**Kick-off: disc-firing toy robot with infrared remote**

Our customer sells toys online to parents of children aged six and up. They want a humanoid robot that walks, glides, talks, lights up and fires soft discs. Most returns in this trade are toys that arrive broken, or that a child has forced, so both cases count as normal use.

Volume is 60,000 a year. It is a mid-priced toy, and cost decides between options that both work.

- Standing on a shelf: at most 420 mm tall and 280 mm wide. At most 1.5 kg with cells and remote.
- Runs on AA cells at 6 V in the robot.
- Glides at 0.12 m/s or more on hard floors. Arms and legs swing as it walks, and it stays on its feet.
- Head turns at least 40° to each side under power. Arms can be posed by hand. Forcing head or arms must break nothing.
- Holds at least ten discs, and the child can see how many are left. Discs fly at least 1.5 m with no more than 0.08 J, and must not fit the 31.7 mm small-parts cylinder.
- Remote: about ten commands, at most 150 x 85 x 35 mm over everything.
- EN 71 and EN 62115 apply. Cells sit behind covers that need a tool, and the cover's screws must stay with it.
- Survives a parcel drop from 1 m in its carton.

We are a plastics toy moulder with a hand-assembly line. Keep to tools that simply open and close; a side action needs a reason. Operators have screwdrivers and soldering irons, and no welding equipment.

# The design

**What the brief asks of the mechanics**

The robot alone will weigh about 1.2 kg, or 12 N. Rolling resistance at 5% of that is 0.6 N. A disc leaves about 0.30 m above the floor and falls for √(2 x 0.30 / 9.81) = 0.25 s, so 1.5 m needs 6 m/s. With a 1 g disc, 0.08 J allows 12.6 m/s. The launcher has to land between those two speeds.

**Walking without leg motors**

Motors at the hips would add two gearboxes and would have to balance the body. Instead each foot has its own motor and wheels, and the two feet run in turn. One rolls forward while the other stands, and the legs follow.

A leg on a single hip pivot would let the body tip over. Each leg is therefore a parallelogram: the leg shell pivots 11 mm in front of the body's centre and a hidden acetal link 10.5 mm behind it. The body stays upright as long as its weight falls between the two. Legs are 85 mm between pivots and swing ±11°, which moves each foot 85 x sin 11° = 16 mm either way. Slots in the leg shells end the swing.

A 4 mm steel peg on each leg reaches into the pelvis. There a rocker makes one leg go back as the other goes forward. The same peg drives a rod up to a 9.7 mm crank at the shoulder, so the arms swing about ±14° with no motor. An arm of about 85 g, posed level with its weight some 60 mm out, asks for 0.83 x 60 / 9.7 = 5 N at the rod, or 60 mNm at the hip. One foot pushes with 2.8 N at the end of an 83 mm leg, or 230 mNm.

**Foot drive**

All five motors are size 130, bought as one part. They give 1 mNm at 8,000 rpm, and the geared ones are pulsed down to 6,000 rpm. Three spur stages, 10:38, 10:38 and 10:40, make 57.8:1. With 30 mm wheels that is 104 rpm and 0.16 m/s. At 90% a stage the axle gets 42 mNm, so two feet push with 5.6 N against the 0.6 N needed.

A worm would save two stages, but at 40% efficiency it gives 23 mNm, and it locks when a child pushes the robot along. Both cluster gears in a foot are the same PA6 piece; pinion and axle gear are acetal. A free axle runs under the toe, 83 mm ahead of the driven one. A skid at the heel, 1.1 mm off the floor, catches a backward tilt.

**Firing discs**

A spring hammer could give the energy, but it stays cocked when the toy is switched off and hits whatever lies in front of it. A spinning roller holds no energy once it stops. Discs are die-cut foam, 42 mm across and 5 mm thick, too large for the small-parts cylinder. The gap between roller and idler is 40 mm, so it squeezes a disc by 2 mm and does not grip anything under 40 mm.

At 11,000 rpm the 30 mm roller's rim runs at 17 m/s. The motor cannot accelerate a disc by torque alone; the spinning rim does it. The rubber tyre, about 1.1 g at 16 m/s, stores 0.14 J against about 0.025 J for a disc at 7 m/s. The tyre is glued: spinning stresses it by 950 x 17² = 0.27 MPa, more than a 2.5% stretch would hold down.

Discs stack in an upright tube and drop by gravity, where a flat magazine would need a spring follower. Twelve take 60 mm. The tube stands inside a clear dome with a hinged cap. It is transparent ABS, which costs more than a coloured grade: behind a coloured wall a child would only see through the cap how deep the top disc lies. The same moulding roofs the launcher and carries face and dome. The passage under it is 6.5 mm high, so one disc passes and two cannot. A crank with a 20 mm stroke pushes the lowest disc 17.7 mm; it meets roller and idler after 14.5 mm. The feed turns at 61 rpm, one disc a second, and its 35 mNm gives at least 3.5 N at the pusher. The stack above weighs only 0.1 N.

**Head and arms that a child will force**

The neck uses the feed's worm gearbox with one more gear pair, 489:1 in all. That gives 12 rpm. The motor could deliver 489 x 0.4 x 0.9 x 0.9 = 158 mNm; I rate the neck at 120 mNm, below the point where its clutch slips. Friction of a 340 g head on its collar takes under 20 mNm. A worm cannot be driven backwards, so a forced head would strip it. A sprung clutch with six ramps sits after it: 5.9 N x 3.2 mm x 5 = 94 mNm before friction, and about 150 mNm with it. As the ramps climb 0.8 mm the spring rises to 8 N, so the peak is about 200 mNm.

Each arm sits on a fluted hub with 16 clicks, held by a sprung plunger. Forcing the arm clicks it round, so crank and rod never see more than the torque of one click. The elbow is held by a squeezed rubber ring.

**Shells, and how they part**

At this volume shells and frames are injection moulded. Shells are ABS, 1.8 to 2 mm thick, because it comes out glossy and takes paint and plating. Lenses, dome and cap are PC; wheels and antennae are PP. Legs, feet and forearms split left and right, upper arms and torso front and back. Pivots then lie on or square to the joint, and plain two-plate tools make all of them but the torso back. The skins of these halves have 1 to 2° of draft.

Seven tools need slides: torso back, shoulder hub, dome, cap, worm, antenna and the remote's mock aerial. In the torso they form closed seats for the hip shafts, which carry the whole body. Most shafts and pegs are cold-headed steel, knurled where plastic grips them.

**Cells, boards and wires**

Four AA cells in the back give 6 V through a slide switch, a 1.5 A resettable fuse and a MOSFET that blocks reversed cells. Five motors at 0.25 A take 1.25 A. Each has its own 0.5 A fuse against a 0.8 A stall. Door screws are M2.5 in brass inserts, kept in the door by E-rings.

One main board holds the motor drivers and the voice chip. Foot wires run down inside the legs through 8 mm holes that pass their plugs. Head wires go through a 12 mm neck bore, gripped by a slit rubber sleeve so that they twist below it and not at their joints. Cells, motors and most small loads have different plug series, and the chest's lead has the only six-way plugs, so a lamp lead cannot go into a motor socket.

**The remote**

Two cells lie behind the board, which keeps the case short at the price of thickness. Eleven silicone keys press carbon pills onto the board.

**Building and mending it**

Gearboxes are built and greased first, then feet, arms, launcher and head as separate groups. The torso back lies open on the bench and takes shafts, legs, arms, head and main board. The front closes the collars of neck and shoulders with six screws. Undoing those reaches every plug. Nearly all screws are 2.6 mm tapping screws. Nothing is welded, but shafts and pins are pressed in, so the line needs a hand press.

**Check against the brief**

- Height 371 mm of 420, width 246 mm of 280: met.
- Mass: 1.3 kg estimated, to be weighed.
- 6 V from AA cells: met.
- Talks and lights up: speaker and lamps are drawn and wired; drivers and voice chip have yet to be laid out on the boards.
- Glide 0.16 m/s with both feet running, against 0.12 m/s: met by calculation. Walking, with one foot at a time, is half as fast. Staying upright while walking: to be tested, once the place of the body's weight is worked out, also with both arms forward.
- Head ±45°, with 40° asked: met.
- Arms posed by hand: in 22.5° clicks at the shoulder and freely at the elbow. They swing about ±14° with the legs' ±11°. That they stay as posed isn't shown: the hold of a click, against 50 mNm for a level arm, and of the elbow's ring must be calculated.
- Forced head and arms: missed at the end stops. Up to there clutch and clicks give way, slip torques to be tested. Once head or arm is against its end stop, nothing gives way. The neck's lug and rib, the two screws between neck gear and chin, the saucer and the arm joints must therefore withstand a child's full force there: that load has to be worked out, the parts strengthened to suit and samples forced, at some cost in plastic. The feet have no clutch, so the load of a forced wheel or leg on gears and pivots has to be worked out too.
- Twelve discs for the ten asked, 42 mm across against 31.7 mm: met.
- Seeing how many are left: met by calculation, from the sides and behind. The saucer's rim round the dome stands 16 mm above the launcher's roof and 36 mm out from the discs, so a child who looks down by atan(16 / 36) = 24° sees the stack down to that roof. The last disc lies just under it and shows its face through the tube. A sample has to show that even the last discs can be counted over the rim.
- Range and energy: to be tested. An estimated 7 m/s gives 1.7 m and 0.025 J. A disc that reached rim speed would carry 0.15 J, over the limit, so the roller may have to be slowed.
- Remote 132 x 73 x 28 mm within 150 x 85 x 35 mm, eleven keys for ten commands: met.
- Cell covers: met, by screws that need a screwdriver and stay in the door. The rest of EN 71 and EN 62115, and the parcel drop: to be tested; the carton isn't designed yet.
- Side actions: seven tools, each for a bore, seat or groove across the pull.
- Cost: not costed; parts, tools and assembly have to be priced before release.

Weak spots I accept: moves are timed, with no sensor at the neck or legs, so the head finds its place only against its end stops. The two foot leads and the neck lead have the same plug; a swap harms nothing, but has to be caught in the final run. The claws are ornaments.

The model that follows still has the end stops at their present strength. I won't release it for tooling until they are changed.

design.py (build123d, millimetres) builds the pieces and their assembly, and ends with product, the parts list, where each made piece names the folder of its shop programs. Its other words: bodies: what moves as one, the first standing still; joins: how the copies of a body hold; joints: a tree, each at 0 in the pose drawn; stops: copies that meet at the end of a range; loops: pins that close a linkage; couples: gears, screws, belts and cables; followers: pushed along until they touch; rolls: how it runs on the floor; springs: their two ends; cables: drawn only; order: each copy with the way it comes from, and how far; show: about six seconds of the product at work; along: threaded on before the wire is fixed; beside: lies by the product; yearly: how many are made in a year; spec: the ratings, loads, sizes and flows of such a product; drives: what moves each axis; tools: tool points with their payload. Part 1 of 4:

FILE: design.py
"""Disc-firing toy robot with its infrared remote."""
import functools
import math
from bisect import bisect
from itertools import accumulate

from build123d import *


def tan(angle):
    return math.tan(math.radians(angle))


def polar(radius, angle, centre=(0, 0)):
    return centre[0] + radius * math.cos(math.radians(angle)), centre[1] + radius * math.sin(math.radians(angle))


def rect(x0, x1, y0, y1, radius=0):
    return [(x0, y0, radius), (x1, y0, radius), (x1, y1, radius), (x0, y1, radius)]


def centres(a, b):
    return MODULE * (a + b) / 2


def flipped(corners, x=-1, y=1):
    return [(c[0] * x, c[1] * y, *c[2:]) for c in corners]


def symmetric(corners):
    """An outline from its half at +x."""
    return corners + flipped([c for c in corners if c[0]])[::-1]


# ---- Mouldings and fastenings
WALL, THIN = 1.8, 1.6                                    # shells; inner mouldings and boards
DRAFT, SKIN_DRAFT, CORE_DRAFT, PIN_DRAFT = 1.0, 2.0, 0.7, 0.55
PILOT_D, CLEAR_D, BOSS_D = 2.05, 2.9, 5.4                # for 2.6 mm tapping screws
WELL_D, WELL_BOSS_D, WELL_FLOOR, NEST = 5.6, 8.2, 1.8, 1.0
PIN_D, SHAFT_D = 2, 3                                    # gear pins; axles and leg pins
RUN, GRIP, PIN_GRIP = 0.2, 0.08, 0.02                    # on the diameter: running clearance; a knurl's seat in PP or acetal, and in ABS or on a motor shaft
STRETCH = 0.025                                          # rubber is made so much under its seat
LEAD_IN, PIVOT_PLAY = 0.3, 0.12                          # chamfer of shafts and bores; clearance in the legs' pivots
ROD_CLIP, ROD_PIN_D = (2, 5, 0.4, 1.6), 2.5              # E-ring JIS B 2805 2, whose shallow groove can be rolled: groove, outside, thickness, gap; and its shaft

# ---- Gears, module 0.5
MODULE, GEAR_SHIFT, BACKLASH = 0.5, 0.35, 0.12
PINION_T, CLUSTER_T, AXLE_T = 10, 38, 40
WORM_WHEEL_T, SMALL_T, OUTPUT_T, NECK_T = 38, 14, 36, 70
MOTOR_W, MOTOR_FLATS, MOTOR_L, MOTOR_NOSE, MOTOR_TAIL, MOTOR_SHAFT = 20, 15, 25, 6, 10, 9.5      # size 130
MOTOR_TAG_Z, MOTOR_TAG_H, MOTOR_TAG_PITCH = -24, 3, 5    # its solder tags stand on one flat

# ---- Foot: x runs back from the ankle, y up from the floor, z sideways
ANKLE_Z, SOLE_GAP = 53, 2.5
HIP_Y, LINK_Y = -11, 10.5                                # the leg pivots in front of the body's weight and its link behind, so that the weight seats both
HEEL = (45.5, 1.1)                                       # a skid that catches a backward tilt: from, height over the floor
SHOE = [(-77, -8, 15, 28), (-70, -8, 20, 31), (-52, -8, 27, 34), (-34, -8, 36, 36), (-5, -8, 40, 37), (26, -8, 40, 35.5), (42, -8, 34, 32.5), (49, -8, 24, 29)]
SHOE_FORM = dict(full=(1, 0.86), crown=0.3, along="x")
CUFF, CUFF_HALF, CUFF_EDGE = [(-36, 16), (-34, 57, 5), (-20, 61.5, 6), (22, 59, 7), (32, 48, 8), (34, 16)], 27.5, 3
ANKLE_DOME = (-2, 37, 17, 35.5)                          # centre, radius, height
LEG_OPENING, LEG_OPENING_HALF = rect(-22, 21.6, 50, 70), 18.4
TOE_RIBS = [(-76.2, 6, 0), (-76.2, 11.4, 0), (-71.3, 17.8, -65), (-64, 21, -68), (-56.5, 23.9, -68), (-49, 27, -66), (-33.6, 51.5, 0), (-27, 58.6, -72)]      # crest, and the way to its root
TOE_RIB_HALF = 22
SHOE_SKIRT = [(-63, 6, 1), (41, 6, 1), (41, 15, 2), (-17, 15, 4), (-25, 23, 4), (-44, 19.5, 10), (-63, 11, 2)]
INSTEP_BASE, INSTEP_ROOF = 15.5, [(-75, 0), (-75, 26.5), (-50, 40.3, 70), (-30, 48.3), (-30, 0)]
INSTEP_PLAN = [(-67, -14, 1.5), (-36.2, -18, 1.5), (-36.2, 18, 1.5), (-67, 14, 1.5)]
INSTEP_TAB = (-39.5, 24, 5)                              # place, reach, width
FOOT_SCREWS = [(-68.6, 10.6), (-26, 15), (-26.3, 47), (24.2, 40.5)]
SOLE = [(-74, 24.5, 2), (-66, 28.5), (-50, 31.5), (-30, 33.5), (0, 34.3), (26, 33), (40, 30.5), (46.3, 26, 2)]
SOLE_Z, SOLE_GRIPS = 4, (-34, 6)
WHEEL_D, WHEEL_W, WHEEL_X, TYRE_T, TYRE_W = 30, 7, 18, 2.5, 5.4
TYRE_BEAD = 0.7
FREE_AXLE, FREE_WHEEL_D, AXLE_L = (-53.6, 9), 18, 58
AXLE_END_D, AXLE_COLLAR_D, AXLE_COLLAR_Z = 2, 4.2, (-0.8, 0.4)      # the wheels stop on its steps, the gear on its collar
AXLE = (29, WHEEL_D / 2)
SECOND_PIN = polar(centres(PINION_T, AXLE_T), 157, AXLE)
FIRST_PIN = polar(centres(PINION_T, CLUSTER_T), 180, SECOND_PIN)
FOOT_MOTOR = polar(centres(PINION_T, CLUSTER_T), 180, FIRST_PIN)
GEAR_BOX = [(-19, 8, 5), (14, 8, 8), (21, 2.7, 8), (41.5, 2.7, 10), (41.5, 33, 5), (-19, 33, 5)]
GEAR_SCREWS = [(-13.5, 27.5), (-13.5, 13.5), (36.5, 28)]
GEAR_PLATE_Z, GEAR_ROOF_Z = -1, 11                       # inner faces of the foot gearbox
GEAR_PIN_L, GEAR_PIN_Z = 16, -3.9
CLUSTER_HUB, CLUSTER_W, CLUSTER_L, CLUSTER_STEP = 1.8, 2.4, 8.2, 3.4
PINION_W, PINION_GAP = 4.8, 0.3

# ---- Leg: x runs back from the hip, y up, z outward
LEG_X, LEG_L, STRIDE = 48, 85, 11
HIP_Z = ANKLE_Z + LEG_L * math.cos(math.radians(STRIDE))
#      y, front, back, outer half, inner half
LEG = [(-96, -17.6, 17, 17, 17), (-85, -18.3, 17.8, 17.3, 17.3), (-73, -19, 19, 17.6, 17.6), (-65, -21, 21.5, 20.5, 20.5), (-50, -22.5, 23, 22, 22), (-35, -22.5, 22, 21, 21.5),
       (-20, -21, 20.5, 18, 19), (-8, -19.5, 19.5, 15.5, 17.3), (2, -18.6, 19, 13.5, 17), (9, -16.5, 16.5, 12.5, 17), (13.5, -12.5, 12, 11.8, 16.8), (16, -8, 7, 11, 16)]
LEG_FORM = dict(full=(1, 1), count=18)
SHIN_RIBS, SHIN_RIB_HALF = [(-8, -20.8), (-22, -22.4), (-31, -23.4), (-40, -23.8), (-49, -23.7), (-59, -23.0)], 12.5      # y, front
HIP_STEP, HIP_STEP_HALF = [(-17.6, 9, 1), (-19.8, 4.5, 1), (-17.4, 4.5), (-15.4, 9)], 9.5
SHIN_SPINE, SHIN_SPINE_HALF = [(-18.9, 5.5), (-21.6, -8, 40), (-24.6, -36, 40), (-24.4, -48), (-21.4, -48), (-21.4, -36), (-18.6, -8), (-17, 5.5)], 2.4
SHIN_PANEL, SHIN_PANEL_HALF = [(-25, -45.5, 1), (-24, -62, 8), (-20.4, -69.5), (-19, -69.5), (-20.6, -62), (-21.6, -45.5)], 8.5
SHIN_CORE = [(-23, -47.5, 0.5), (-22.2, -61.5, 4), (-19.8, -66.5), (-17, -66.5), (-17, -47.5)]      # keeps the wall even behind the panel
LEG_PLATES = [[(-16.5, -39, 3), (16.5, -39, 3), (15, -65, 5), (-15, -65, 5)], [(-13, -20, 4), (13, -20, 4), (15.5, -34, 2), (-15.5, -34, 2)]]      # calf and thigh
HIP_SHAFT_D, HIP_SHAFT_HALF, HIP_BOSS_Z, HIP_THRUST_Z = 5, 56, 8, 18.6
LINK_SHAFT_D, LINK_SHAFT_HALF = 5, 55
HIP_CLIP = (4, 9, 0.7, 3.3)                                                      # DIN 6799 4
PEG_OFFSET, PEG_D, PEG_OUTER_X, PEG_BOSS_Z, PEG_COLLAR = 12, 4, 57, 12.4, (5.6, 1)
LEG_SCREWS = [(-0.5, 9.3), (-8, -25), (-8, -60)]
LEG_WIRE, LEG_WIRE_D = (0, -13), 8                                               # passes a two-way JST PH plug
LINK_HUB_HALF, LINK_INSET, LINK_W, LINK_T = 12.4, 8, 7.6, 4
ROCKER_ARM, ROCKER_T, PRONG_D, POST_D, POST_SLOT = 21, 2.6, 5.6, 10, 5.1
ROCKER_BACK = LINK_Y - LINK_SHAFT_D / 2 - RUN                                    # it lies between the two shafts
CRANK_R, ROD_X, ROD_TOP_X, ROD_W, ROD_T, ROD_KNEES = 9.7, 15.7, 50.7, 6, 3, (20, 56)
ROD_PLAY, PIN_TIP = 0.2, 1                                                       # a rod's end play on each side; what a pin has beyond its clip
HIP_PLATE_X, HIP_PLATE_HALF, HIP_PLATE_REACH = (25.6, 29.1), 9, 17               # the back's side walls reach forward and hold both shafts
HIP_OPENING_X, SHAFT_SEAT_PLAY, PELVIS_WIRE_D = (23, 32), 0.05, 5

# ---- Upper arm: x runs outward from its middle, y up from the shoulder axis, z forward
ARM_X, SHOULDER_Z, UPPER_ARM_L = 91, 226, 67
PAULDRON = [(-44.5, -22, 14.5, 16.5), (-38, -22.3, 15, 19.5), (-26, -22.3, 16.5, 23), (-12, -22.3, 19, 26), (0, -22.3, 22, 27), (12, -22.3, 24, 24.5), (19, -22.3, 24.3, 19.5), (24, -22.2, 24.2, 13), (26.5, -22.1, 24, 7.6), (27.4, -22, 23.8, 4.6)]
PAULDRON_FORM = dict(full=(1, 0.9), crown=0.4, count=18)
PAULDRON_BEAD, PAULDRON_LIP = rect(-17.5, 9, -28, -26.6, 0.3), rect(19.5, 21.6, 12, 30, 0.5)
TONGUE_R, TONGUE_HALF, ELBOW_BORE = 13, 11.5, 12.4
TONGUE = [(-UPPER_ARM_L + dy, -TONGUE_HALF, TONGUE_HALF, h) for dy, h in ((-12.2, 4), (-11, 6.6), (-9, 9.2), (-5, 11.9), (0, TONGUE_R), (28, TONGUE_R))]
SHOULDER_LENS, LENS_TILT, LENS_HALVES, LENS_SKIRT, LENS_H = (12, -11.5), 10, (14.5, 24.5), 7, 19.5
ARM_SCREWS = [(4, 17), (-9, -31), (0, -51)]
JOURNAL_D, HUB_BORE, FLUTE_D, FLUTES = 14, 8, 22, 16
HUB_STEPS = (56.2, 58.2, 67.3, 68.5, 79.2, 86.4)         # from the middle plane: crank, groove, collar, groove, flutes
FLUTE_DEPTH, HUB_LAMP = 0.45, (7.6, 89.4)                                        # the lamp board's screw on the hub: radius, place
DETENT_W, DETENT_NOSE, DETENT_HEAD, DETENT_TAIL, DETENT_TRAVEL = 6, 1.6, 5, 2.2, 1
COIL_SPRING = dict(wire=0.5, outer=4.4, active_coils=4, free_length=8.7, fitted_length=6.5)      # 5.9 N, in each shoulder and the neck's clutch
POSE = {-1: (-141, 126), 1: (-105, 153)}                 # each arm turns until its forearm meets the saucer
LAMP_BOARD, LAMP_PITCH = rect(-6, 6, -19.5, 6, 1.5), 15

# ---- Forearm: x runs back from the elbow, y up, z sideways
ELBOW_LEFT, ELBOW_RIGHT, ELBOW_RANGE = 58, 74, 90
FOREARM = [(-46, -14.5, 14.5, 15), (-41, -15, 15, 15.3), (-28, -17.5, 17.5, 17.5), (-14, -19, 19, 19.5), (0, -17.5, 17.5, 20), (8, -15.6, 15.6, 19.6), (14, -10.5, 10.5, 18.3), (17, -5, 5, 16.5)]
FOREARM_FORM = dict(full=(0.85, 0.85))
ELBOW_CAPS, WRIST_RING = ((23, 21.3), (15, 22.3)), rect(-25, 25, -44.2, -42)     # diameter, height
ELBOW_COLLAR = [(-24, -0.3), (-23.2, 8, 7), (-14.5, 14.6, 3), (-9, 14.8), (-9, -0.3)]      # on the front: y, z
FOREARM_SCREW, PALM_END, PALM_HALF, WRIST_PIVOT = (0, -29), -60, 16.4, (0, -52, 8)
JAW = [(-87, -6.5, 6.5, 3.8), (-84, -10.3, 10.3, 8.8), (-77.5, -14, 14, 14.4), (-68.5, -16, 16, 17.5), (-60, -15.7, 15.7, 17), (-52, -13.5, 13.5, 13.5), (-46.4, -10, 10, 9)]
JAW_FORM, JAW_GAP, JAW_BITE, JAW_TAB = dict(full=(0.6, 0.6), count=12), 11, (-72.5, 9, 3.5), (-39.5, 10, 4.4)
JAW_TAB_T = 4.4
O_RING = (10, 1.5)

# ---- Torso: x across, y up from the floor
#        y, half width, front, back
CHEST = [(163, 41, 9, 25), (170, 52, 12.5, 31), (178, 59.5, 20, 35), (186, 62, 32, 37), (196, 63.5, 39.5, 39), (212, 66.3, 45, 40), (232, 67, 47, 40), (244, 65, 43, 37), (253, 57, 34, 30), (258.5, 39, 23, 21)]
BELLY = [(112, 11, 15, 14), (116, 18, 23, 21), (125, 27, 30, 28), (134, 29.3, 35, 32), (156, 29.4, 45, 35), (168, 32.5, 48.5, 35), (185, 34.5, 50.5, 29), (205, 34.5, 51, 27), (227, 27, 42, 24)]
CHEST_FORM, BELLY_FORM = dict(full=(0.92, 0.92)), dict(full=(0.88, 0.88))
FLANK_RIBS = [rect(38, 53, y, y + 4, 1.5) for y in (185, 194, 203, 212)]
BELLY_PANELS = [rect(11, 19, 162.5, 164.5), rect(11, 19, 167.5, 169.5)]
BELLY_PLATE = symmetric([(8, 123, 3), (17, 152, 3)])
EYE_Z, EYE_SEAT_D, EYE_SEAT_H = 201, 63, 55              # the round chest lamp
BEZEL_D, BEZEL_BORE, BEZEL_H, BEZEL_NOTCHES, CHEST_LENS_H = 56, 48, 60, 40, 69
BEZEL_KEY_W = 3
CHEST_BOARD_H, CHEST_SCREWS = 28, [(-35.5, EYE_Z), (35.5, EYE_Z), (11, 160)]
CHEST_LEDS = [polar(8, 90 + 72 * k, (0, EYE_Z)) for k in range(5)]
REFLECTOR_GAP, REFLECTOR_FOOT_D = 1.2, 2.4               # keeps its plating off the lamps' pads
REFLECTOR_FEET = [polar(12.5, 30 + 120 * k, (0, EYE_Z)) for k in range(3)]
BUTTON_Z, BUTTON_D, BUTTON_H = 162, 9, 51.5
BUTTON_TRAVEL, BUTTON_PLAY, TACT_H = 0.3, 0.45, 9        # the play keeps tolerances from holding the switch in
LAMP = [(31.5, 233.5, 3), (55.5, 233.5, 1.5), (51, 244.5, 20), (41, 252.5, 6), (31, 252.5, 2), (29.5, 243, 20)]
LAMP_AT, LAMP_BASE = (41, 241), 20
LAMP_BROW = [(57.6, 233), (59.4, 233), (54.6, 246.6, 20), (42.6, 256, 8), (31, 256), (31, 254.4), (42, 254.4, 7), (52.9, 245.6, 20)]
LAMP_FACETS = [rect(x - 0.3, x + 0.3, 230, 256) for x in (37.5, 45)] + [rect(28, 58, y - 0.3, y + 0.3) for y in (239.5, 246)]
KEEL, KEEL_REACH = rect(-3, 3, 110.2, 113.5, 1.2), 12
TORSO_SCREWS = [(side * x, y, joint) for x, y, joint in ((24.5, 249.5, 17), (51.5, 181, 6), (11, 123, 9)) for side in (1, -1)]
SPIGOT_D, SPIGOT_TAPER, COLLAR_Z, COLLAR_WEB = 27, 0.3, 250.2, 15.4
PACK, PACK_H, BAY_Z = rect(-37.5, 37.5, 158.4, 239.6, 7), 42.6, 199                  # battery pack
SWITCH_Z, SWITCH_H, SWITCH_PITCH, SWITCH_TRAVEL = 152, 25.5, 15, 3
MAIN_BOARD, MAIN_BOARD_H = rect(-40, 40, 168, 211, 2), -3.6                      # in front of the arm rods
MAIN_SCREWS = [(side * x, y) for x, y in ((13, 174), (28.5, 206)) for side in (-1, 1)]

# ---- Battery bays for AA cells (IEC R6), z out of the door's face
CELL_D, CELL_L, CELL_PITCH, BAY_L = 14.3, 50.3, 15, 53.5
DOOR_T, BAY_DEPTH, DOOR_SCREW_Y, DOOR_WELL = 1.7, 16.7, 33.4, 2.3
CAPTIVE_D, CAPTIVE_L, CAPTIVE_THREAD, CAPTIVE_HEAD = 2.5, 10, 3.5, (5, 2)        # M2.5 door screws, waisted for a clip that keeps them in the door
DOOR_CLIP = (1.9, 4.5, 0.5, 1.6)                                                 # DIN 6799 1.9
INSERT_D, INSERT_L, INSERT_Z, INSERT_BOSS_D = 3.5, 4, CAPTIVE_THREAD - CAPTIVE_L - DOOR_WELL, 7.2
CELL_DEPTH = BAY_DEPTH - CELL_D / 2 - 0.1
STRIP_T, STRIP_R, TONGUE_W, TONGUE_L = 0.2, 0.8, 6, 8.2                          # presses with 2.5 N on the shortest cell, 5.4 N on the longest
TONGUE_ANGLE, TONGUE_FREE = 11, 7                                                # as it sits on a cell, and how much further it is bent
TONGUE_STOP_W, TONGUE_STOP_H, TONGUE_STOP_TOP = 3, 1.1, -1.2                     # a rib behind each tongue ends its travel at 1.4 mm, 1300 MPa
CONTACT_TOP, CONTACT_FOOT, TAIL_W, TAIL_L = 7.5, -7.25, 4, 4.2                   # from the cell's axis
TAIL_X = {1: 3.9, 2: 0}                                                          # beside the rib, by the cells that a contact spans
TAG_HOLE_Y, TAG_HOLE_D = CONTACT_FOOT - TAIL_L + 1.4, 1.5

# ---- Worm gearbox of neck and feeder: the motor lies along -x, the gears stand along z
WORM_PITCH_D, WORM_FROM, WORM_TO, WORM_JOURNAL = 5, -9.4, 4.4, 2.6
WORM_MOTOR_X = -11.5
WHEEL_AT = (0, (WORM_PITCH_D + MODULE * (WORM_WHEEL_T - 2 * GEAR_SHIFT)) / 2 + 0.1)
OUTPUT_AT = (0, WHEEL_AT[1] + centres(SMALL_T, OUTPUT_T))
WORM_BOX = [(-40.3, -11.7, 2), (12.4, -11.7, 5), (12.4, 36.4, 10), (-12.4, 36.4, 10), (-12.4, 11.7, 1), (-40.3, 11.7, 2)]
WORM_BOX_HALF, WORM_WALL = 9.1, 1.5
WORM_SCREWS, WORM_EARS = [(7.6, -6.9), (-19, -16.2), (16.8, 27)], [(-32, 15.4), (-32, -15.4), (16.2, 10)]
LUG_X, LUG_PITCH, LUG_Z, LUG_GUSSET = -32, 13, -13.5, 14
TAG_NOTCH = rect(-42, -33.7, -4.2, 4.2)                  # for the motor's tags, capacitor and wires
WHEEL_HALF, OUTPUT_Z, OUTPUT_W = 1.3, 2.6, 3
CLUTCH_Z, DOGS, DOG_H, CLUTCH_TOP, CLUTCH_PIN_L = 11, 6, 0.8, 18.4, 26
PIN_BOSS_Z, PINION_AT = -0.5, polar(centres(SMALL_T, NECK_T), -70)
HEAD_PIN_D, HEAD_PIN_H = 4.2, 1
NECK_BOX_Z, NECK_RANGE, NECK_LUG_R, NECK_LUG_D, NECK_SCREW_X = 229, 45, 14.3, 4.6, 9.3
NECK_GEAR_Z = NECK_BOX_Z + 14
NECK_BORE, NECK_BUNDLE_D = 12, 3.5                       # the plugs pass the bore, then a sleeve closes it round the wires

# ---- Head, about the neck axis, facing -y
HEAD_TURN = -22
SAUCER_R, SEAM_Z = 85, 301
SAUCER_TOP = [(SAUCER_R, SEAM_Z), (84.6, 311.5, 5), (74, 321, 20), (62, 322.7, 8), (56, 322.7)]
SAUCER_BOTTOM = [(51.8, 281.3), (60, 281.3, 8), (73, 283.2, 18), (84.6, 291, 6), (SAUCER_R, SEAM_Z)]
VISOR_Z, VISOR_SLOPE = 315, 9                            # the saucer's top dips in front of the face
CHIN = [(SPIGOT_D / 2, 259.3), (38, 259.3, 16), (54, 268.5, 16), (57.95, 279.8), (58, 281.3)]
DOME = [(57.2, 306.6), (56.6, 326, 70), (44.6, 358.5, 20), (29.5, 367.4, 12), (23.7, 367.4)]
CAP_R, CAP_TOP, CAP_HINGE, CAP_OPEN = 26, 370.4, (30.4, 368.2), 199
KNUCKLE_W, KNUCKLE_BORE, KNUCKLE_PLAY, LUG_W, HINGE_PIN_L = 12, 1.99, 0.2, 3, 18
CAP_T = 2.2
MOUTH_W, MOUTH_H, MOUTH_Z, MOUTH_BACK = 54, 7.6, 302, -72
ANTENNA_X, ANTENNA_Z, ANTENNA_BALL, ANTENNA_FOOT, ANTENNA_ROOT = 63.5, 359.5, 12, 324, (6, 5.2, 1.8)
ANTENNA_SEAT = 319                                       # a screw holds each root from below
HEAD_SCREWS = [(side * x, y) for x, y in ((66, -28), (51, 51)) for side in (1, -1)]
CHIN_SCREWS = [polar(46.5, a) for a in (35, 200, 285)]
SPEAKER_AT, SPEAKER_D, SPEAKER_Z, SPEAKER_H = (-18, -25), 28, 269, 5.5
SOUND_HOLE_D, SOUND_HOLES = 3.4, ((0, 1), (5.2, 6), (10.4, 12))                  # rings: radius, count
FACE = symmetric([(32, 306.8), (36.8, 323, 4), (36.8, 346, 5), (12.5, 346, 1.5), (10, 339, 1)])
FACE_H, FACE_BACK = 31.4, 26.6
EYES_X, EYES_Z, EYE_D, EYE_POD_D, EYE_POD_H, EYE_H = 24.3, 339, 19, 23.4, 33.2, 35
NOSE, NOSE_H, GRILLE = symmetric([(5.5, 311, 1), (11, 323, 2), (7.5, 338, 1.5)]), 37.5, [(z, 12.5) for z in (325, 328, 331, 334)] + [(z, 7) for z in (319.6, 322)]      # height, width
BROWS, BROW_H = [[(13.4, 345.2), (15.6, 345.2), (13.2, 338.5), (13.2, 326), (11.7, 326), (11, 339)], rect(34.3, 36, 324, 335)], 33.8
CHEEK, CHEEK_H, FACE_SCREW = [(7.5, 307.5, 1), (31.2, 307.5, 1), (31.2, 318, 1.5), (12.5, 318, 1)], 40, (27.2, 312.6)
EYE_BOARD = symmetric([(31.5, 308.2, 1.5), (34.5, 322, 2), (34.5, 347, 4)])
RECEIVER, RECEIVER_Z = (5, 4, 4), 343.2                                          # IRM-H6xxT, in the notch over the nose

# ---- Launcher
DISC_D, DISC_T, DISC_HOLE, DISCS = 42, 5, 14, 12
DECK_Z, CEILING_Z, MAGAZINE_BORE = 298.5, 305, 43.4
DECK = symmetric([(28.4, -71.8, 1), (29, -66), (52, -42, 6), (72.5, -33, 4), (72, -22, 4), (54, -8, 8), (54, 40, 8), (59.5, 52, 4), (52, 59, 4), (26, 54, 6), (14, 67, 3)])
DECK_SCREWS = [(side * x, y) for x, y in ((31, -45), (38, 36)) for side in (1, -1)]
NIP_Y, NIP_GAP, IDLER_D, IDLER_PIN_Z = -22, 40, 16, 295.7
ROLLER_AT, IDLER_AT = ((NIP_GAP + WHEEL_D) / 2, NIP_Y), (-(NIP_GAP + IDLER_D) / 2, NIP_Y)
FEED_Y, FEED_R, FEED_PIN_D, FEED_DISC_D = 36, 10, 3.4, 25
MAGAZINE_FOOT = MAGAZINE_BORE / 2 + (DOME[-1][1] - 0.2 - CEILING_Z) * tan(PIN_DRAFT)      # the tube's inner radius where the discs leave it
PUSHER_HALF, PUSHER_T, PUSHER_FRONT, PUSHER_TAIL = 14.5, 4.2, 19, 55
PUSHER_NOSE = MAGAZINE_FOOT + 1                          # clear of the tube from the moment that the feed switch clicks
ROLLER_H, ROLLER_GAP, ROLLER_HUB_D = 5.6, 0.4, 4.6
FEED_BOX_Z = DECK_Z - THIN - 1 - WORM_BOX_HALF
SEAT_T, SEAT_SQUEEZE = 2.6, 0.5
WIRE_WAY = rect(30, 37, 0, 9, 2)
FEED_SWITCH_Y, FEED_SWITCH_PEGS, FEED_SWITCH_TRAVEL = 59.05, 6.5, 1.4      # pressed 0.6 past its click and 0.6 short of its end
DISC_NUB = (21.8, -9, 2.4)                                # a pair holds the lowest disc until it is fed

# ---- Remote: x along it, y across, z out of its face from the seam
REMOTE_AT, REMOTE_TURN = (-29.7, -143), -10.5
REMOTE = [(-55.8, -35, 21), (0, -32.6, 200), (55.8, -35, 21), (55.8, 35, 21), (0, 32.6, 200), (-55.8, 35, 21)]
REMOTE_FRONT, REMOTE_BACK, REMOTE_EDGE = 12, 14, 4.5
GRIP_HALF, GRIP_TOP, GRIP_WAIST, GRIP_NOTCHES = 31, 36.4, 34.3, (-18, 0, 18)
TRIM = symmetric([(15, 19.4, 30), (GRIP_HALF, 27, 9), (GRIP_HALF, 42)])
TRIM_EDGE, GROOVE_DEPTH = 7, 0.5
TRIM_T, TRIM_PEG_D, GLUE_GAP, TRIM_PEGS = 2, 2.6, 0.1, [(-12, 25.5), (12, 25.5)]
KEY_X, ROUND_KEY_D, MIDDLE_KEY, KEY_H = 28, 16.4, (12.4, 20.4, 4.5), 13.6
CORNER_KEY = [(16.8, 18.8, 4.5), (0, 17.2, 1.5), (15.2, 0, 1.5)]
KEYPAD, KEYPAD_T = symmetric([(46.7, -20.6, 5), (46.7, 14.5), (44.7, 20.6, 2)]), 1
REMOTE_BOARD = [(-49, -21.5, 4), (51, -21.5, 6), (51, 19.6, 1), (43, 19.6, 1), (41, 21.5, 1), (-49, 21.5, 4)]
REMOTE_BOARD_H = REMOTE_FRONT - WALL - KEYPAD_T - THIN
PILL_D, PILL_T, PILL_PROUD, PILL_GAP = 3, 0.5, 0.2, 0.35      # the keys' contacts
REMOTE_PEGS, REMOTE_PEG_HOLE = [(-9.7, 0), (9.7, 0)], 2.7
REMOTE_SCREWS = [(x, y) for x in (-37, 37) for y in (-26.3, 26.3)]
STATUS_LED, STATUS_WINDOW, INFRARED_X = (48, 17.2), (4.6, 3.8, 0.8), 52.7
AERIAL_Y, AERIAL_ROOT, AERIAL_BALL, AERIAL_TIP, AERIAL_D, AERIAL_BALL_D = 25, 43.6, 66, 76, 9.4, 19.5
AERIAL_RIBS, AERIAL_RIBS_FROM, AERIAL_NECK, AERIAL_NECK_D = 6, 54.6, 47.6, 8
AERIAL_STUB, AERIAL_CORE_D = rect(-3, 3, -3, 3, 1.5), 3.2

LED_PITCH = 2.54
CHEST_BOARD = symmetric([(15.5, 155.5, 3), (15.5, 180, 4), (39.5, 195, 3), (39.5, 207, 3), (16, 216, 3)])
SOCKETS = {"left foot": (-21.5, 168, 270, "PH"), "cells": (-6, 168, 270, "EH"), "right foot": (21.5, 168, 270, "PH"),      # their mouths on the main board, the way they face, and their series
           "left lamp": (-40, 190, 180, "PicoBlade"), "right lamp": (40, 190, 0, "PicoBlade"), "neck": (-12.6, 211, 90, "PH"), "launcher": (-3.2, 211, 90, "PH"),
           "speaker": (8.2, 211, 90, "PicoBlade"), "eyes": (19.6, 211, 90, "PicoBlade")}
MAIN_HEADER, CHEST_HEADER, HEADER_H = (31.5, 179.4), (0, 174), 6                 # upright sockets for the one lead to the torso's front
CHEST_PADS, LAMP_PADS, EYE_PADS = (23, 207), (0, -4.6), (22, 322)                # where the wires are soldered in
CELL_PADS, INFRARED_PADS = (36, 4), (46.5, -6)
PLUG_PITCH, PAD_PITCH, LAND_PITCH = 2, 3.6, 2.6           # JST PH; holes for wires; lands for wires
PLUGS = {"PH": (PLUG_PITCH, 2.4), "EH": (2.5, 2.1), "PicoBlade": (1.25, 1.7)}    # JST PH and EH, Molex PicoBlade: pitch, and the wires' height over the board
TIE_W, TIE_AT, SLEEVE_L, SLEEVE_AT = 2.5, -19, 6, 66      # strain relief on each foot motor and in each shoulder hub
SLEEVE_SLIT = 2                                          # degrees: the sleeves open to take wires that already have their plugs
SIDES = (-1, 1)                                          # left and right, as seen from the front


# ---- Sketches and features
SIDE, FRONT = Plane.YZ.location, Plane.XZ.location       # frames of pieces that part left/right and front/back


def shifted(corners, by, closed=True):
    """Corners (x, y, radius) of the line that runs parallel, to the left."""
    spots, out = [Vector(c[0], c[1]) for c in corners], []
    for i, (spot, corner) in enumerate(zip(spots, corners)):
        a = (spot - spots[i - 1]).normalized() if closed or i else (spots[1] - spot).normalized()
        b = (spots[(i + 1) % len(spots)] - spot).normalized() if closed or i < len(spots) - 1 else a
        spot += Vector(-a.Y - b.Y, a.X + b.X) * (by / (1 + a.dot(b)))
        radius = corner[2] if len(corner) > 2 else 0
        out.append((spot.X, spot.Y, radius and max(radius - by * math.copysign(1, a.cross(b).Z), 0.2)))
    return out


def sketch(shape, inset=0.0, z=0.0):
    """A face at height z: a circle (x, y, diameter), or a list of corners (x, y, radius)."""
    if isinstance(shape, tuple):
        return Face(Wire([Edge.make_circle(shape[2] / 2 - inset, Plane((shape[0], shape[1], z)))]))
    area = sum(a[0] * b[1] - a[1] * b[0] for a, b in zip(shape, shape[1:] + shape[:1]))
    corners = shifted(shape if area > 0 else shape[::-1], inset)
    spots, turns, edges = [Vector(x, y, z) for x, y, _ in corners], [], []
    for i, spot in enumerate(spots):
        a, b = (spots[i - 1] - spot).normalized(), (spots[(i + 1) % len(spots)] - spot).normalized()
        half, radius = math.radians(a.get_angle(b)) / 2, corners[i][2]
        back = radius / math.tan(half)
        turns.append((spot + a * back, spot + (a + b).normalized() * radius * (1 / math.sin(half) - 1), spot + b * back) if radius else (spot,))
    for turn, after in zip(turns, turns[1:] + turns[:1]):
        if len(turn) > 1:
            edges.append(Edge.make_three_point_arc(*turn))
        if (after[0] - turn[-1]).length > 1e-6:
            edges.append(Edge.make_line(turn[-1], after[0]))
    return Face(Wire(edges))


def profile(corners):
    """A half section (radius, z, corner radius) to revolve about Z."""
    return Plane.XZ * sketch(corners)


def walled(line, wall=WALL):
    """The section of a wall that lies to the left of a line."""
    return line + shifted(line, wall, closed=False)[::-1]


def centred(x, y, width, height, radius=0):
    return rect(x - width / 2, x + width / 2, y - height / 2, y + height / 2, radius)


def bar(a, b, width, radius=0):
    """A strip from a to b; with a radius it runs half its width past both."""
    way = (Vector(b) - Vector(a)).normalized() * (width / 2)
    across, past = Vector(-way.Y, way.X), way * bool(radius)
    return [(p.X, p.Y, radius) for p in (Vector(a) - past - across, Vector(b) + past - across, Vector(b) + past + across, Vector(a) - past + across)]


def drafted(shape, z0, z1, draft=DRAFT, inset=0.0):
    """Two sections to loft: true size at z0, narrowing toward z1 (widening if the draft is negative)."""
    return [sketch(shape, inset, z0), sketch(shape, inset + abs(z1 - z0) * tan(draft), z1)]


def pad(shape, z0, z1, draft=DRAFT, inset=0.0, edge=0.0):
    """A drafted extrusion, its edge at z1 rounded."""
    solid = Solid.make_loft([face.outer_wire() for face in drafted(shape, z0, z1, draft, inset)], ruled=True)
    return solid.fillet(edge, solid.faces().sort_by(Axis.Z)[-1 if z1 > z0 else 0].edges()) if edge else solid


def rib(shape, tip, root, draft=CORE_DRAFT):
    """A rib or post that has its true size at the tip and thickens toward its root."""
    return pad(shape, tip, root, -draft)


def hole(x, y, d, z0, z1):
    return Solid.make_cylinder(d / 2, abs(z1 - z0), Plane((x, y, min(z0, z1))))


def rod(start, way, d, length):
    return Solid.make_cylinder(d / 2, length, Plane(start, z_dir=way))


def block(x0, x1, y0, y1, z0, z1):
    return Solid.make_box(x1 - x0, y1 - y0, z1 - z0, Plane((x0, y0, z0)))


def boss(x, y, tip, root, d=BOSS_D, bore=PILOT_D, depth=None):
    """A screw or pin boss, cored down to its root or to that depth."""
    return rib((x, y, d), tip, root).cut(pad((x, y, bore), tip, tip + depth if depth else root, PIN_DRAFT))


def lead_in(x, y, d, mouth, toward):
    """The chamfer at the mouth of a bore that runs toward that height."""
    return Solid.make_cone(d / 2 + LEAD_IN, d / 2, LEAD_IN, Plane((x, y, mouth), (1, 0, 0), (0, 0, toward - mouth)))


def chamfered_hole(x, y, d, mouth, end):
    return hole(x, y, d, mouth, end).fuse(lead_in(x, y, d, mouth, end))


def bearing(x, y, d, face, far, land=4):
    """A plain bore with a lead-in at face, relieved toward the far end of its boss."""
    end = face + math.copysign(land, far - face)
    return chamfered_hole(x, y, d, face, end).fuse(rib((x, y, d + 0.2), end, far))


def pocket(shape, tip, root, wall=1.2):
    """A walled pocket that takes a tab of that outline."""
    return pad(shape, tip, root, -CORE_DRAFT, -wall).cut(pad(shape, tip, root, CORE_DRAFT))


def well(x, y, joint, root):
    """The tube in which a screw sits, with a nest for the other half's boss; the outside is at root, above."""
    return rib((x, y, WELL_BOSS_D), joint - NEST, root)


def well_bore(x, y, joint, root):
    seat = joint + WELL_FLOOR
    return [pad((x, y, WELL_D), seat, root + 1, -CORE_DRAFT), hole(x, y, CLEAR_D, joint - 0.5, seat + 0.5), hole(x, y, BOSS_D + RUN, joint - NEST - 1, joint)]


def nests(spots, joint=0):
    """What the wells stand out past the parting."""
    return [rib((x, y, WELL_BOSS_D), joint - NEST, 0) for x, y in spots]


def curve(rows):
    """The sizes at any station, on curves that pass through the rows and never overshoot them."""
    stations = [r[0] for r in rows]
    rates = [[(v - u) / (b[0] - a[0]) for u, v in zip(a[1:], b[1:])] for a, b in zip(rows, rows[1:])]
    slopes = [rates[0], *([2 * p * q / (p + q) if p * q > 0 else 0 for p, q in zip(a, b)] for a, b in zip(rates, rates[1:])), rates[-1]]

    def sizes(s):
        s = min(max(s, stations[0]), stations[-1])
        k = min(bisect(stations, s), len(rows) - 1) - 1
        h = stations[k + 1] - stations[k]
        t = (s - stations[k]) / h
        return [(1 + 2 * t) * (1 - t) ** 2 * a + t * (1 - t) ** 2 * h * p + t * t * (3 - 2 * t) * b + t * t * (t - 1) * h * q for a, b, p, q in zip(rows[k][1:], rows[k + 1][1:], slopes[k], slopes[k + 1])]
    return sizes


def hull(rows, inset=0.0, full=(0.9, 0.9), crown=0.5, along="y", count=15):
    """Sections to loft for half a shell above z = 0, from rows (station, from, to, height), moved in by inset.
    full: 0.55 is an ellipse and 1 nearly square, on each side of the crown, the highest line."""
    sizes, first, last = curve(rows), rows[0][0] + inset, rows[-1][0] - inset
    ball = [(abs(inset) * math.sin(a), inset * math.cos(a)) for a in (math.radians(10 * k) for k in range(-8, 9))]
    near, far = (max, min) if inset > 0 else (min, max)
    fine = []
    for k in range(121):
        s = first + (last - first) * k / 120
        around = [(sizes(s + along_by), by) for along_by, by in ball]
        fine.append((s, near(r[0] + by for r, by in around), far(r[1] - by for r, by in around), far(r[2] - by for r, by in around)))
    run = [0, *accumulate(math.hypot(b[0] - a[0], max(abs(v - u) for u, v in zip(a[1:], b[1:]))) for a, b in zip(fine, fine[1:]))]
    even, under, sections = curve([(r, *f) for r, f in zip(run, fine)]), 1 + inset / 4, []
    for k in range(count):
        s, low, high, height = even(run[-1] * k / (count - 1))
        tilt, top = tan(SKIN_DRAFT) * (1 - 2 * k / (count - 1)), low + (high - low) * crown
        place = lambda across, z: Vector(across, s + z * tilt, z) if along == "y" else Vector(s + z * tilt, across, z)
        edges = [Edge.make_line(place(high, -under), place(low, -under))]
        for rim, share, way in ((low, full[0], 1), (high, full[1], -1)):
            rise = share * (height + under)
            lean = min(rise * tan(SKIN_DRAFT), 0.9 * (1 - share) * abs(top - rim) + 0.4)
            poles = [place(rim, -under), place(rim + way * lean, rise - under), place(top + (rim + way * lean - top) * share, height), place(top, height)]
            edges.append(Edge.make_bezier(*poles[::way]))
        sections.append(Face(Wire(edges)))
    return sections


def lofted(sections):
    return Solid.make_loft([face.outer_wire() for face in sections])


def hollow(rooms, features):
    """The room inside a shell, less the ribs and bosses that stand in it."""
    room = rooms[0].fuse(*rooms[1:]) if rooms[1:] else rooms[0]
    return room.cut(*features)


def relief(rows, height, outlines, foot=5, **form):
    """Raised panels that follow a hull, from foot above the parting upward."""
    raised = lofted(hull(rows, -height, **form))
    return (raised & Compound([pad(shape, foot, 70, DRAFT, -0.6) for shape in outlines])).solids()


def under_parting():
    return block(-300, 300, -300, 400, -20, 0)


def gear(teeth, phase=0.0, z=0.0):
    """An involute outline with a tooth at the angle phase. Pinions are shifted out, wheels in, and wheels carry the backlash."""
    shift, thinner = (GEAR_SHIFT, 0) if teeth < 17 else (-GEAR_SHIFT, BACKLASH)
    pitch, angle = MODULE * teeth / 2, math.radians(20)
    base, tip, root = pitch * math.cos(angle), pitch + MODULE * (1 + shift), pitch - MODULE * (1.25 - shift)
    involute = lambda a: math.tan(a) - a
    half = lambda r: math.degrees((MODULE * (math.pi / 2 + 2 * shift * math.tan(angle)) - thinner) / (2 * pitch) + involute(angle) - involute(math.acos(min(base / r, 1))))
    radii, edges = (root, (max(base, root) + tip) / 2 - 0.1, tip), []
    for k in range(teeth):
        rising, falling, after = ([Vector(*polar(r, phase + 360 * n / teeth + way * half(r)), z) for r in radii] for n, way in ((k, -1), (k, 1), (k + 1, -1)))
        edges += [Edge.make_three_point_arc(*rising), Edge.make_line(rising[2], falling[2]), Edge.make_three_point_arc(*falling[::-1]), Edge.make_line(falling[0], after[0])]
    return Face(Wire(edges))


def meshed(centre, phase, teeth, other, other_teeth):
    """The phase that puts a gear at other in mesh with one at centre."""
    line = math.degrees(math.atan2(other[1] - centre[1], other[0] - centre[0]))
    return line + 180 + (line - phase) * teeth / other_teeth + 180 / other_teeth


# ---- Feet
def dome_cap(x, y, radius, top, rise, inset=0.0):
    ball = (radius ** 2 + rise ** 2) / (2 * rise)
    return Solid.make_sphere(ball - inset, Plane((x, y, top - ball)), math.degrees(math.asin(1 - (rise + 1 + inset) / ball)), 90)


@functools.cache
def foot_skin():
    x, y, radius, top = ANKLE_DOME
    with BuildPart() as skin:
        loft(hull(SHOE, **SHOE_FORM))
        add(pad(CUFF, -0.5, CUFF_HALF, SKIN_DRAFT, edge=CUFF_EDGE))
        add(dome_cap(x, y, radius, top, top - CUFF_HALF))
        add(relief(SHOE, 0.9, [SHOE_SKIRT], 20, **SHOE_FORM))
        add([pad(bar((u, v), polar(4, root, (u, v)), 4, 1.5), -0.3, TOE_RIB_HALF, DRAFT, edge=0.8) for u, v, root in TOE_RIBS])
        add([under_parting(), pad([(-90, -20), (60, -20), (60, HEEL[1]), HEEL, (HEEL[0] - 3, SOLE_GAP + 0.2), (-90, SOLE_GAP + 0.2)], -2, 45, PIN_DRAFT)], mode=Mode.SUBTRACT)
    return skin.part


def foot_half(fastenings):
    x, y, radius, top = ANKLE_DOME
    tab_x, tab_reach, tab_w = INSTEP_TAB
    rooms = [lofted(hull(SHOE, WALL, **SHOE_FORM)), pad(CUFF, -0.8, CUFF_HALF - WALL, SKIN_DRAFT, WALL, CUFF_EDGE - WALL), dome_cap(x, y, radius, top, top - CUFF_HALF, WALL)]
    inside = [boss(u, ANKLE_Z, LEG_OPENING_HALF - 0.4, 40, 6, SHAFT_D + RUN) for u in (HIP_Y, LINK_Y)]
    inside += [boss(*FREE_AXLE, WHEEL_X + WHEEL_W + 0.4, 40, 5.4, AXLE_END_D + 0.25)]
    inside += [rib(centred(u, v, 10, 1.1), 29, 40) for u in SOLE_GRIPS for v in (SOLE_Z - 0.75, SOLE_Z + THIN + 0.75)]
    inside += [pocket(centred(tab_x, INSTEP_BASE + THIN / 2, tab_w + 0.4, THIN + 0.4), tab_reach - 4.5, 40)]
    with BuildPart() as half:
        add(foot_skin())
        add(hollow(rooms, inside + fastenings), mode=Mode.SUBTRACT)
        add([pad(LEG_OPENING, -1, LEG_OPENING_HALF), Plane.XZ * pad(INSTEP_PLAN, -46.5, -INSTEP_BASE - THIN - 0.4, 0, -0.25)], mode=Mode.SUBTRACT)
    return half.part


def make_foot_shell():
    """The half with the screw bosses; two of them carry the gearbox on ribs, and a post backs the motor."""
    shoulders = [rib(centred(*FOOT_SCREWS[k], 9, 1.2), THIN - GEAR_PLATE_Z + 0.1, 40).cut(hole(*FOOT_SCREWS[k], 4, 0, 40)) for k in (1, 3)]
    backing = boss(*FOOT_MOTOR, THIN - GEAR_PLATE_Z + MOTOR_L + 2.2, 40, 8, 5.4)
    with BuildPart() as shell:
        add(foot_half([boss(x, y, 0, 40, depth=12) for x, y in FOOT_SCREWS] + shoulders + [backing]))
        mirror(about=Plane.XY, mode=Mode.REPLACE)
    return shell.part


def make_foot_cover():
    with BuildPart() as cover:
        add(foot_half([well(x, y, 0, 40) for x, y in FOOT_SCREWS]))
        add(nests(FOOT_SCREWS))
        add([cut for x, y in FOOT_SCREWS for cut in well_bore(x, y, 0, 40)], mode=Mode.SUBTRACT)
    return cover.part


def make_instep():
    base, (tab_x, tab_reach, tab_w) = INSTEP_BASE, INSTEP_TAB
    under = lambda inset: Plane.XZ * pad(INSTEP_ROOF, -25, 25, 0, inset)
    with BuildPart() as instep:
        loft(drafted(INSTEP_PLAN, base, 52), ruled=True)
        add(under(0), mode=Mode.INTERSECT)
        fillet(instep.edges().filter_by(lambda e: e.position_at(0).Z > 25 and e.position_at(1).Z > 25), 0.7)
        add([pad(centred(tab_x, 0, tab_w, 2 * tab_reach), base, base + THIN), pad(rect(-69.5, -66, -8, 8), base, base + 1.2)])
        add(pad(INSTEP_PLAN, base - 1, 52, inset=THIN) & under(WALL), mode=Mode.SUBTRACT)
        add(pad(rect(-70, -30, -0.35, 0.35), base + 1.2, 52, -PIN_DRAFT).cut(pad(INSTEP_PLAN, base, 52, inset=0.5) & under(0.5)), mode=Mode.SUBTRACT)
    return instep.part


def make_sole():
    with BuildPart() as sole:
        loft(drafted(SOLE + flipped(SOLE, 1, -1)[::-1], SOLE_Z, SOLE_Z + THIN), ruled=True)
        windows = [centred(x, side * (WHEEL_X + WHEEL_W / 2), length, WHEEL_W + 2, 1) for x, length in ((AXLE[0], 26), (FREE_AXLE[0], 20)) for side in (1, -1)]
        add([pad(window, 0, 8, 0) for window in windows + [rect(15, 42, -GEAR_ROOF_Z - THIN - 0.6, THIN - GEAR_PLATE_Z + 0.6, 1)]], mode=Mode.SUBTRACT)
    return sole.part


def motor_section(z, play=0.0, turn=0.0):
    """The can of a size 130 motor, flats along x."""
    radius, flat = MOTOR_W / 2 + play, MOTOR_FLATS / 2 + play
    x = math.sqrt(radius ** 2 - flat ** 2)
    edges = [edge for s in (1, -1) for edge in (Edge.make_three_point_arc((s * x, -s * flat, z), (s * radius, 0, z), (s * x, s * flat, z)), Edge.make_line((s * x, s * flat, z), (-s * x, s * flat, z)))]
    return Face(Wire(edges)).rotate(Axis.Z, turn)


def motor_socket(face, depth):
    """A sleeve under the plane z = face that takes the motor."""
    sleeve = lambda near, far: Solid.make_loft([motor_section(face, near).outer_wire(), motor_section(face - depth, far).outer_wire()], ruled=True)
    return sleeve(1.6, 1.45).cut(sleeve(0.12, 0.25))


def make_gear_plate():
    back = GEAR_PLATE_Z - THIN
    with BuildPart() as plate:
        loft(drafted(GEAR_BOX, GEAR_PLATE_Z, back), ruled=True)
        add([pad(bar(FOOT_SCREWS[k], root, 10.4, 5), GEAR_PLATE_Z, back) for k, root in ((1, (-15, 15)), (3, (25, 29)))])
        add([rib((*pin, 4.6), GEAR_PIN_Z - 0.9, back) for pin in (FIRST_PIN, SECOND_PIN)])
        extrude(Pos(*FOOT_MOTOR) * motor_section(back, 0.2), 4, dir=(0, 0, -1), taper=-DRAFT, mode=Mode.SUBTRACT)
        add(Pos(*FOOT_MOTOR) * motor_socket(back, 12))
        add([boss(x, y, GEAR_ROOF_Z, GEAR_PLATE_Z) for x, y in GEAR_SCREWS])
        add([rib((*SECOND_PIN, 3.9), GEAR_PLATE_Z + CLUSTER_STEP, GEAR_PLATE_Z), rib((*AXLE, 6), 0.6 - WHEEL_X, back)])
        add([hole(*FOOT_SCREWS[k], BOSS_D + 0.3, -5, 5) for k in (1, 3)], mode=Mode.SUBTRACT)
        add([chamfered_hole(*pin, PIN_D - PIN_GRIP, GEAR_PLATE_Z + up, GEAR_PIN_Z) for pin, up in ((FIRST_PIN, 0), (SECOND_PIN, CLUSTER_STEP))], mode=Mode.SUBTRACT)
        add([hole(*FOOT_MOTOR, MOTOR_NOSE + 0.1, -5, 5), bearing(*AXLE, SHAFT_D + RUN, 0.6 - WHEEL_X, 0)], mode=Mode.SUBTRACT)
    return plate.part

def make_gear_cover():
    top = GEAR_ROOF_Z + THIN
    with BuildPart() as cover:
        loft(drafted(GEAR_BOX, GEAR_PLATE_Z, top, CORE_DRAFT), ruled=True)
        loft(drafted(GEAR_BOX, GEAR_PLATE_Z - 1, GEAR_ROOF_Z, CORE_DRAFT, 1.2), ruled=True, mode=Mode.SUBTRACT)
        add([rib((*FIRST_PIN, 4.6), GEAR_ROOF_Z - CLUSTER_STEP, GEAR_ROOF_Z), rib((*AXLE, 6), WHEEL_X - 0.6, top)])
        add([rib((*pin, 4.6), top + 0.6, top) for pin in (FIRST_PIN, SECOND_PIN)])
        add([chamfered_hole(*pin, PIN_D + 0.1, GEAR_ROOF_Z - down, GEAR_PIN_Z + GEAR_PIN_L + 0.2) for pin, down in ((FIRST_PIN, CLUSTER_STEP), (SECOND_PIN, 0))], mode=Mode.SUBTRACT)
        add([bearing(*AXLE, SHAFT_D + RUN, WHEEL_X - 0.6, 9, 3)] + [hole(x, y, CLEAR_D, 5, 20) for x, y in GEAR_SCREWS], mode=Mode.SUBTRACT)
    return cover.part


def make_pinion():
    """Its closed hub stops on the end of the motor's shaft."""
    depth = MOTOR_SHAFT - THIN - PINION_GAP
    with BuildPart() as pinion:
        extrude(gear(PINION_T), PINION_W, dir=(0, 0, 1))
        add(rib((0, 0, 3.8), depth + 1, PINION_W))
        add(chamfered_hole(0, 0, PIN_D - PIN_GRIP, 0, depth), mode=Mode.SUBTRACT)
    return pinion.part


def make_cluster_gear():
    with BuildPart() as cluster:
        extrude(gear(CLUSTER_T, z=CLUSTER_HUB), CLUSTER_W, dir=(0, 0, 1))
        extrude(gear(PINION_T, z=CLUSTER_HUB + CLUSTER_W), CLUSTER_L - CLUSTER_HUB - CLUSTER_W, dir=(0, 0, 1))
        add(rib((0, 0, 3.9), 0, CLUSTER_HUB))
        add(chamfered_hole(0, 0, PIN_D + 0.12, 0, CLUSTER_L), mode=Mode.SUBTRACT)
    return cluster.part


def make_axle_gear():
    length, width = GEAR_ROOF_Z - AXLE_COLLAR_Z[1] - 0.2, 2.8
    with BuildPart() as wheel:
        extrude(gear(AXLE_T, z=length - width - 0.3), width, dir=(0, 0, 1))
        add([rib((0, 0, 4.8), 0, length - width), hole(0, 0, 6, length - 1, length)])
        add(chamfered_hole(0, 0, SHAFT_D - GRIP, 0, length), mode=Mode.SUBTRACT)
    return wheel.part


def wheel_section(radius, bead=0.0):
    """Hub, web and rim of a wheel, cored from both sides; a bead round the rim keeps a tyre on."""
    seat, mid = (AXLE_END_D - GRIP) / 2, WHEEL_W / 2
    half = [(seat, LEAD_IN), (seat + LEAD_IN, 0), (2.8, 0), (2.9, mid - 0.8), (radius - 1.7, mid - 0.8), (radius - 1.6, 0), (radius - 0.06, 0)] + [(radius, mid - bead)] * bool(bead)
    return half + [(radius + bead, mid)] + [(r, WHEEL_W - z) for r, z in half[::-1]]


def make_drive_wheel():
    with BuildPart() as wheel:
        revolve(profile(wheel_section(WHEEL_D / 2 - TYRE_T, TYRE_BEAD)), Axis.Z)
    return wheel.part


def make_free_wheel():
    with BuildPart() as wheel:
        revolve(profile(wheel_section(FREE_WHEEL_D / 2)), Axis.Z)
    return wheel.part


def tyre(inner, groove=0.0):
    radius, mid = WHEEL_D / 2, TYRE_W / 2
    with BuildPart() as ring:
        revolve(profile([(inner, 0), (radius, 0, 0.8), (radius, TYRE_W, 0.8), (inner, TYRE_W)] + [(inner, mid + groove), (inner + groove, mid), (inner, mid - groove)] * bool(groove)), Axis.Z)
    return ring.part


def make_tyre():
    """Stretched over the bead of a foot's wheel."""
    return tyre((WHEEL_D / 2 - TYRE_T) * (1 - STRETCH), TYRE_BEAD)


def make_roller_tyre():
    """Glued on: at the roller's speed a stretched tyre would lift off."""
    return tyre(WHEEL_D / 2 - TYRE_T + 0.03)


def stepped(steps, grooves=()):
    """The half section of a shaft along z, from steps (diameter, from, to), with chamfered ends and grooves (from, to, diameter)."""
    corners = [(d / 2, z) for d, *ends in steps for z in ends]
    for a, b, g in grooves:
        k = bisect([z for _, z in corners], a)
        corners[k:k] = [(corners[k][0], a), (g / 2, a), (g / 2, b), (corners[k][0], b)]
    (r0, z0), *middle, (r1, z1) = corners
    c0, c1 = max(LEAD_IN, r0 / 5), max(LEAD_IN, r1 / 5)
    return [(0, z0), (r0 - c0, z0), (r0, z0 + c0), *middle, (r1, z1 - c1), (r1 - c1, z1), (0, z1)]


def shaft_section(d, length, grooves=()):
    return stepped([(d, 0, length)], grooves)


def turned(section):
    with BuildPart() as shaft:
        revolve(profile(section), Axis.Z)
    return shaft.part


def plain_shaft(d, length, grooves=()):
    return turned(shaft_section(d, length, grooves))


def make_gear_pin():
    return plain_shaft(PIN_D, GEAR_PIN_L)


def axle_section():
    a, b = AXLE_COLLAR_Z
    return stepped([(AXLE_END_D, -AXLE_L / 2, -WHEEL_X), (SHAFT_D, -WHEEL_X, a), (AXLE_COLLAR_D, a, b), (SHAFT_D, b, WHEEL_X), (AXLE_END_D, WHEEL_X, AXLE_L / 2)])


def make_axle():
    return turned(axle_section())


# ---- Legs
def swing_slot(y, d, more=0.0):
    """Where a pin of the link passes the leg's wall; its ends stop the stride."""
    x, reach = polar(LINK_Y - HIP_Y, STRIDE, (HIP_Y, 0))
    return centred(x, y, d + 1 + more, 2 * reach + d + 0.1 + more, (d + more) / 2 + 0.45)


def leg_half(column, inside, outside):
    """The foot motor's wires leave by a notch on the parting, between the ankle pins."""
    rows = [(*row[:3], row[column]) for row in LEG]
    ankle = [rib((HIP_Y, -LEG_L, 6.4), 9, 30), rib(swing_slot(-LEG_L, SHAFT_D, 2.4), LINK_HUB_HALF + 0.2, 30)]
    with BuildPart() as half:
        loft(hull(rows, **LEG_FORM))
        add([pad(rect(front, front + 5, y - 2.2, y + 2.2, 1.2), -0.4, SHIN_RIB_HALF, SKIN_DRAFT, edge=0.7) for y, front in SHIN_RIBS] + outside)
        add([pad(shape, -0.3, reach, SKIN_DRAFT) for shape, reach in ((HIP_STEP, HIP_STEP_HALF), (SHIN_SPINE, SHIN_SPINE_HALF), (SHIN_PANEL, SHIN_PANEL_HALF))])
        add(relief(rows, 1.1, LEG_PLATES, **LEG_FORM))
        add(under_parting(), mode=Mode.SUBTRACT)
        add(hollow([lofted(hull(rows, WALL, **LEG_FORM)), pad(SHIN_CORE, -0.5, SHIN_PANEL_HALF - WALL)], inside + ankle), mode=Mode.SUBTRACT)
        add([bearing(HIP_Y, -LEG_L, SHAFT_D + PIVOT_PLAY, 9, 20, 3.2), pad(swing_slot(-LEG_L, SHAFT_D), 10, 20, PIN_DRAFT, -0.06), pad(rect(-3, 2, -100, -88, 2), -1, 2.5)], mode=Mode.SUBTRACT)
    return half.part


@functools.cache
def make_outer_leg_right():
    sockets = [boss(HIP_Y, 0, 3, 30, HIP_SHAFT_D + 3, HIP_SHAFT_D + RUN), boss(HIP_Y + PEG_OFFSET, 0, 4, 30, PEG_D + 3, PEG_D + RUN)]
    shaft_stop = rib(centred(LINK_Y, 0, 1.4, 12), LINK_SHAFT_HALF - LEG_X + 0.3, 30)
    with BuildPart() as leg:
        add(leg_half(3, [well(x, y, 0, 30) for x, y in LEG_SCREWS] + sockets + [shaft_stop], []))
        add(nests(LEG_SCREWS))
        add([cut for x, y in LEG_SCREWS for cut in well_bore(x, y, 0, 30)], mode=Mode.SUBTRACT)
    return leg.part


@functools.cache
def make_inner_leg_right():
    """Grips the steel peg that works the rocker and the arm rod."""
    peg_x = HIP_Y + PEG_OFFSET
    bosses = [rib((HIP_Y, 0, HIP_SHAFT_D + 3.4), HIP_BOSS_Z, 30), rib((peg_x, 0, PEG_D + 3.6), PEG_BOSS_Z, 30)]
    with BuildPart() as leg:
        add(leg_half(4, [boss(x, y, 0, 30) for x, y in LEG_SCREWS] + bosses, [pad((HIP_Y, 0, HIP_SHAFT_D + 3.6), 12, HIP_THRUST_Z)]))
        add([bearing(HIP_Y, 0, HIP_SHAFT_D + PIVOT_PLAY, HIP_THRUST_Z, HIP_BOSS_Z - 1, 3.2), chamfered_hole(peg_x, 0, PEG_D - PIN_GRIP, PEG_BOSS_Z, 22)], mode=Mode.SUBTRACT)
        add([pad(swing_slot(0, LINK_SHAFT_D), 10, 20, PIN_DRAFT, -0.06), hole(*LEG_WIRE, LEG_WIRE_D, 10, 22)], mode=Mode.SUBTRACT)
        mirror(about=Plane.XY, mode=Mode.REPLACE)
    return leg.part


def mirrored(piece, about):
    with BuildPart() as other:
        add(piece)
        mirror(about=about, mode=Mode.REPLACE)
    return other.part


def make_outer_leg_left():
    return mirrored(make_outer_leg_right(), Plane.XY)


def make_inner_leg_left():
    return mirrored(make_inner_leg_right(), Plane.XY)


def make_leg_link():
    """It lies near the pelvis, where its shaft is held; the lower hub spans the leg."""
    with BuildPart() as link:
        for side in (1, -1):
            loft(drafted(centred(0, -LEG_L / 2, LINK_W, LEG_L + 4, 3.4), 0, side * LINK_T / 2), ruled=True)
            add([pad((0, 0, LINK_SHAFT_D + 3.2), 0, side * 3), pad((0, -LEG_L, 6.4), 0, LINK_INSET + side * LINK_HUB_HALF, CORE_DRAFT)])
        for side in (1, -1):
            add([chamfered_hole(0, 0, LINK_SHAFT_D + PIVOT_PLAY, side * 3, 0), pad((0, -LEG_L, SHAFT_D + PIVOT_PLAY), 0, LINK_INSET + side * LINK_HUB_HALF, -PIN_DRAFT)], mode=Mode.SUBTRACT)
    return link.part


def clip_groove(start, clip=ROD_CLIP):
    return start, start + clip[2] + 0.05, clip[0]


def clip_grooves():
    inner = LEG_X - HIP_BOSS_Z + 0.15
    return [clip_groove(HIP_SHAFT_HALF + a, HIP_CLIP) for a in (-inner - HIP_CLIP[2] - 0.05, inner)]


def make_hip_shaft():
    return plain_shaft(HIP_SHAFT_D, 2 * HIP_SHAFT_HALF, clip_grooves())


def make_link_shaft():
    return plain_shaft(LINK_SHAFT_D, 2 * LINK_SHAFT_HALF)


def rod_groove(x):
    """For the clip inside a rod's eye that lies at x from the middle plane."""
    return clip_groove(x - ROD_T / 2 - ROD_PLAY - ROD_CLIP[2] - 0.05)


def peg_section(*grooves):
    """Along z from the middle plane: the rod's journal, the shank for the rocker, the collar that stops on the leg's boss."""
    shoulder, collar, (d, t) = ROD_X + ROD_T / 2 + ROD_PLAY, LEG_X - PEG_BOSS_Z, PEG_COLLAR
    return stepped([(ROD_PIN_D, rod_groove(ROD_X)[0] - PIN_TIP, shoulder), (PEG_D, shoulder, collar), (d, collar, collar + t), (PEG_D, collar + t, PEG_OUTER_X)], grooves)


def make_leg_peg():
    return turned(peg_section(rod_groove(ROD_X)))
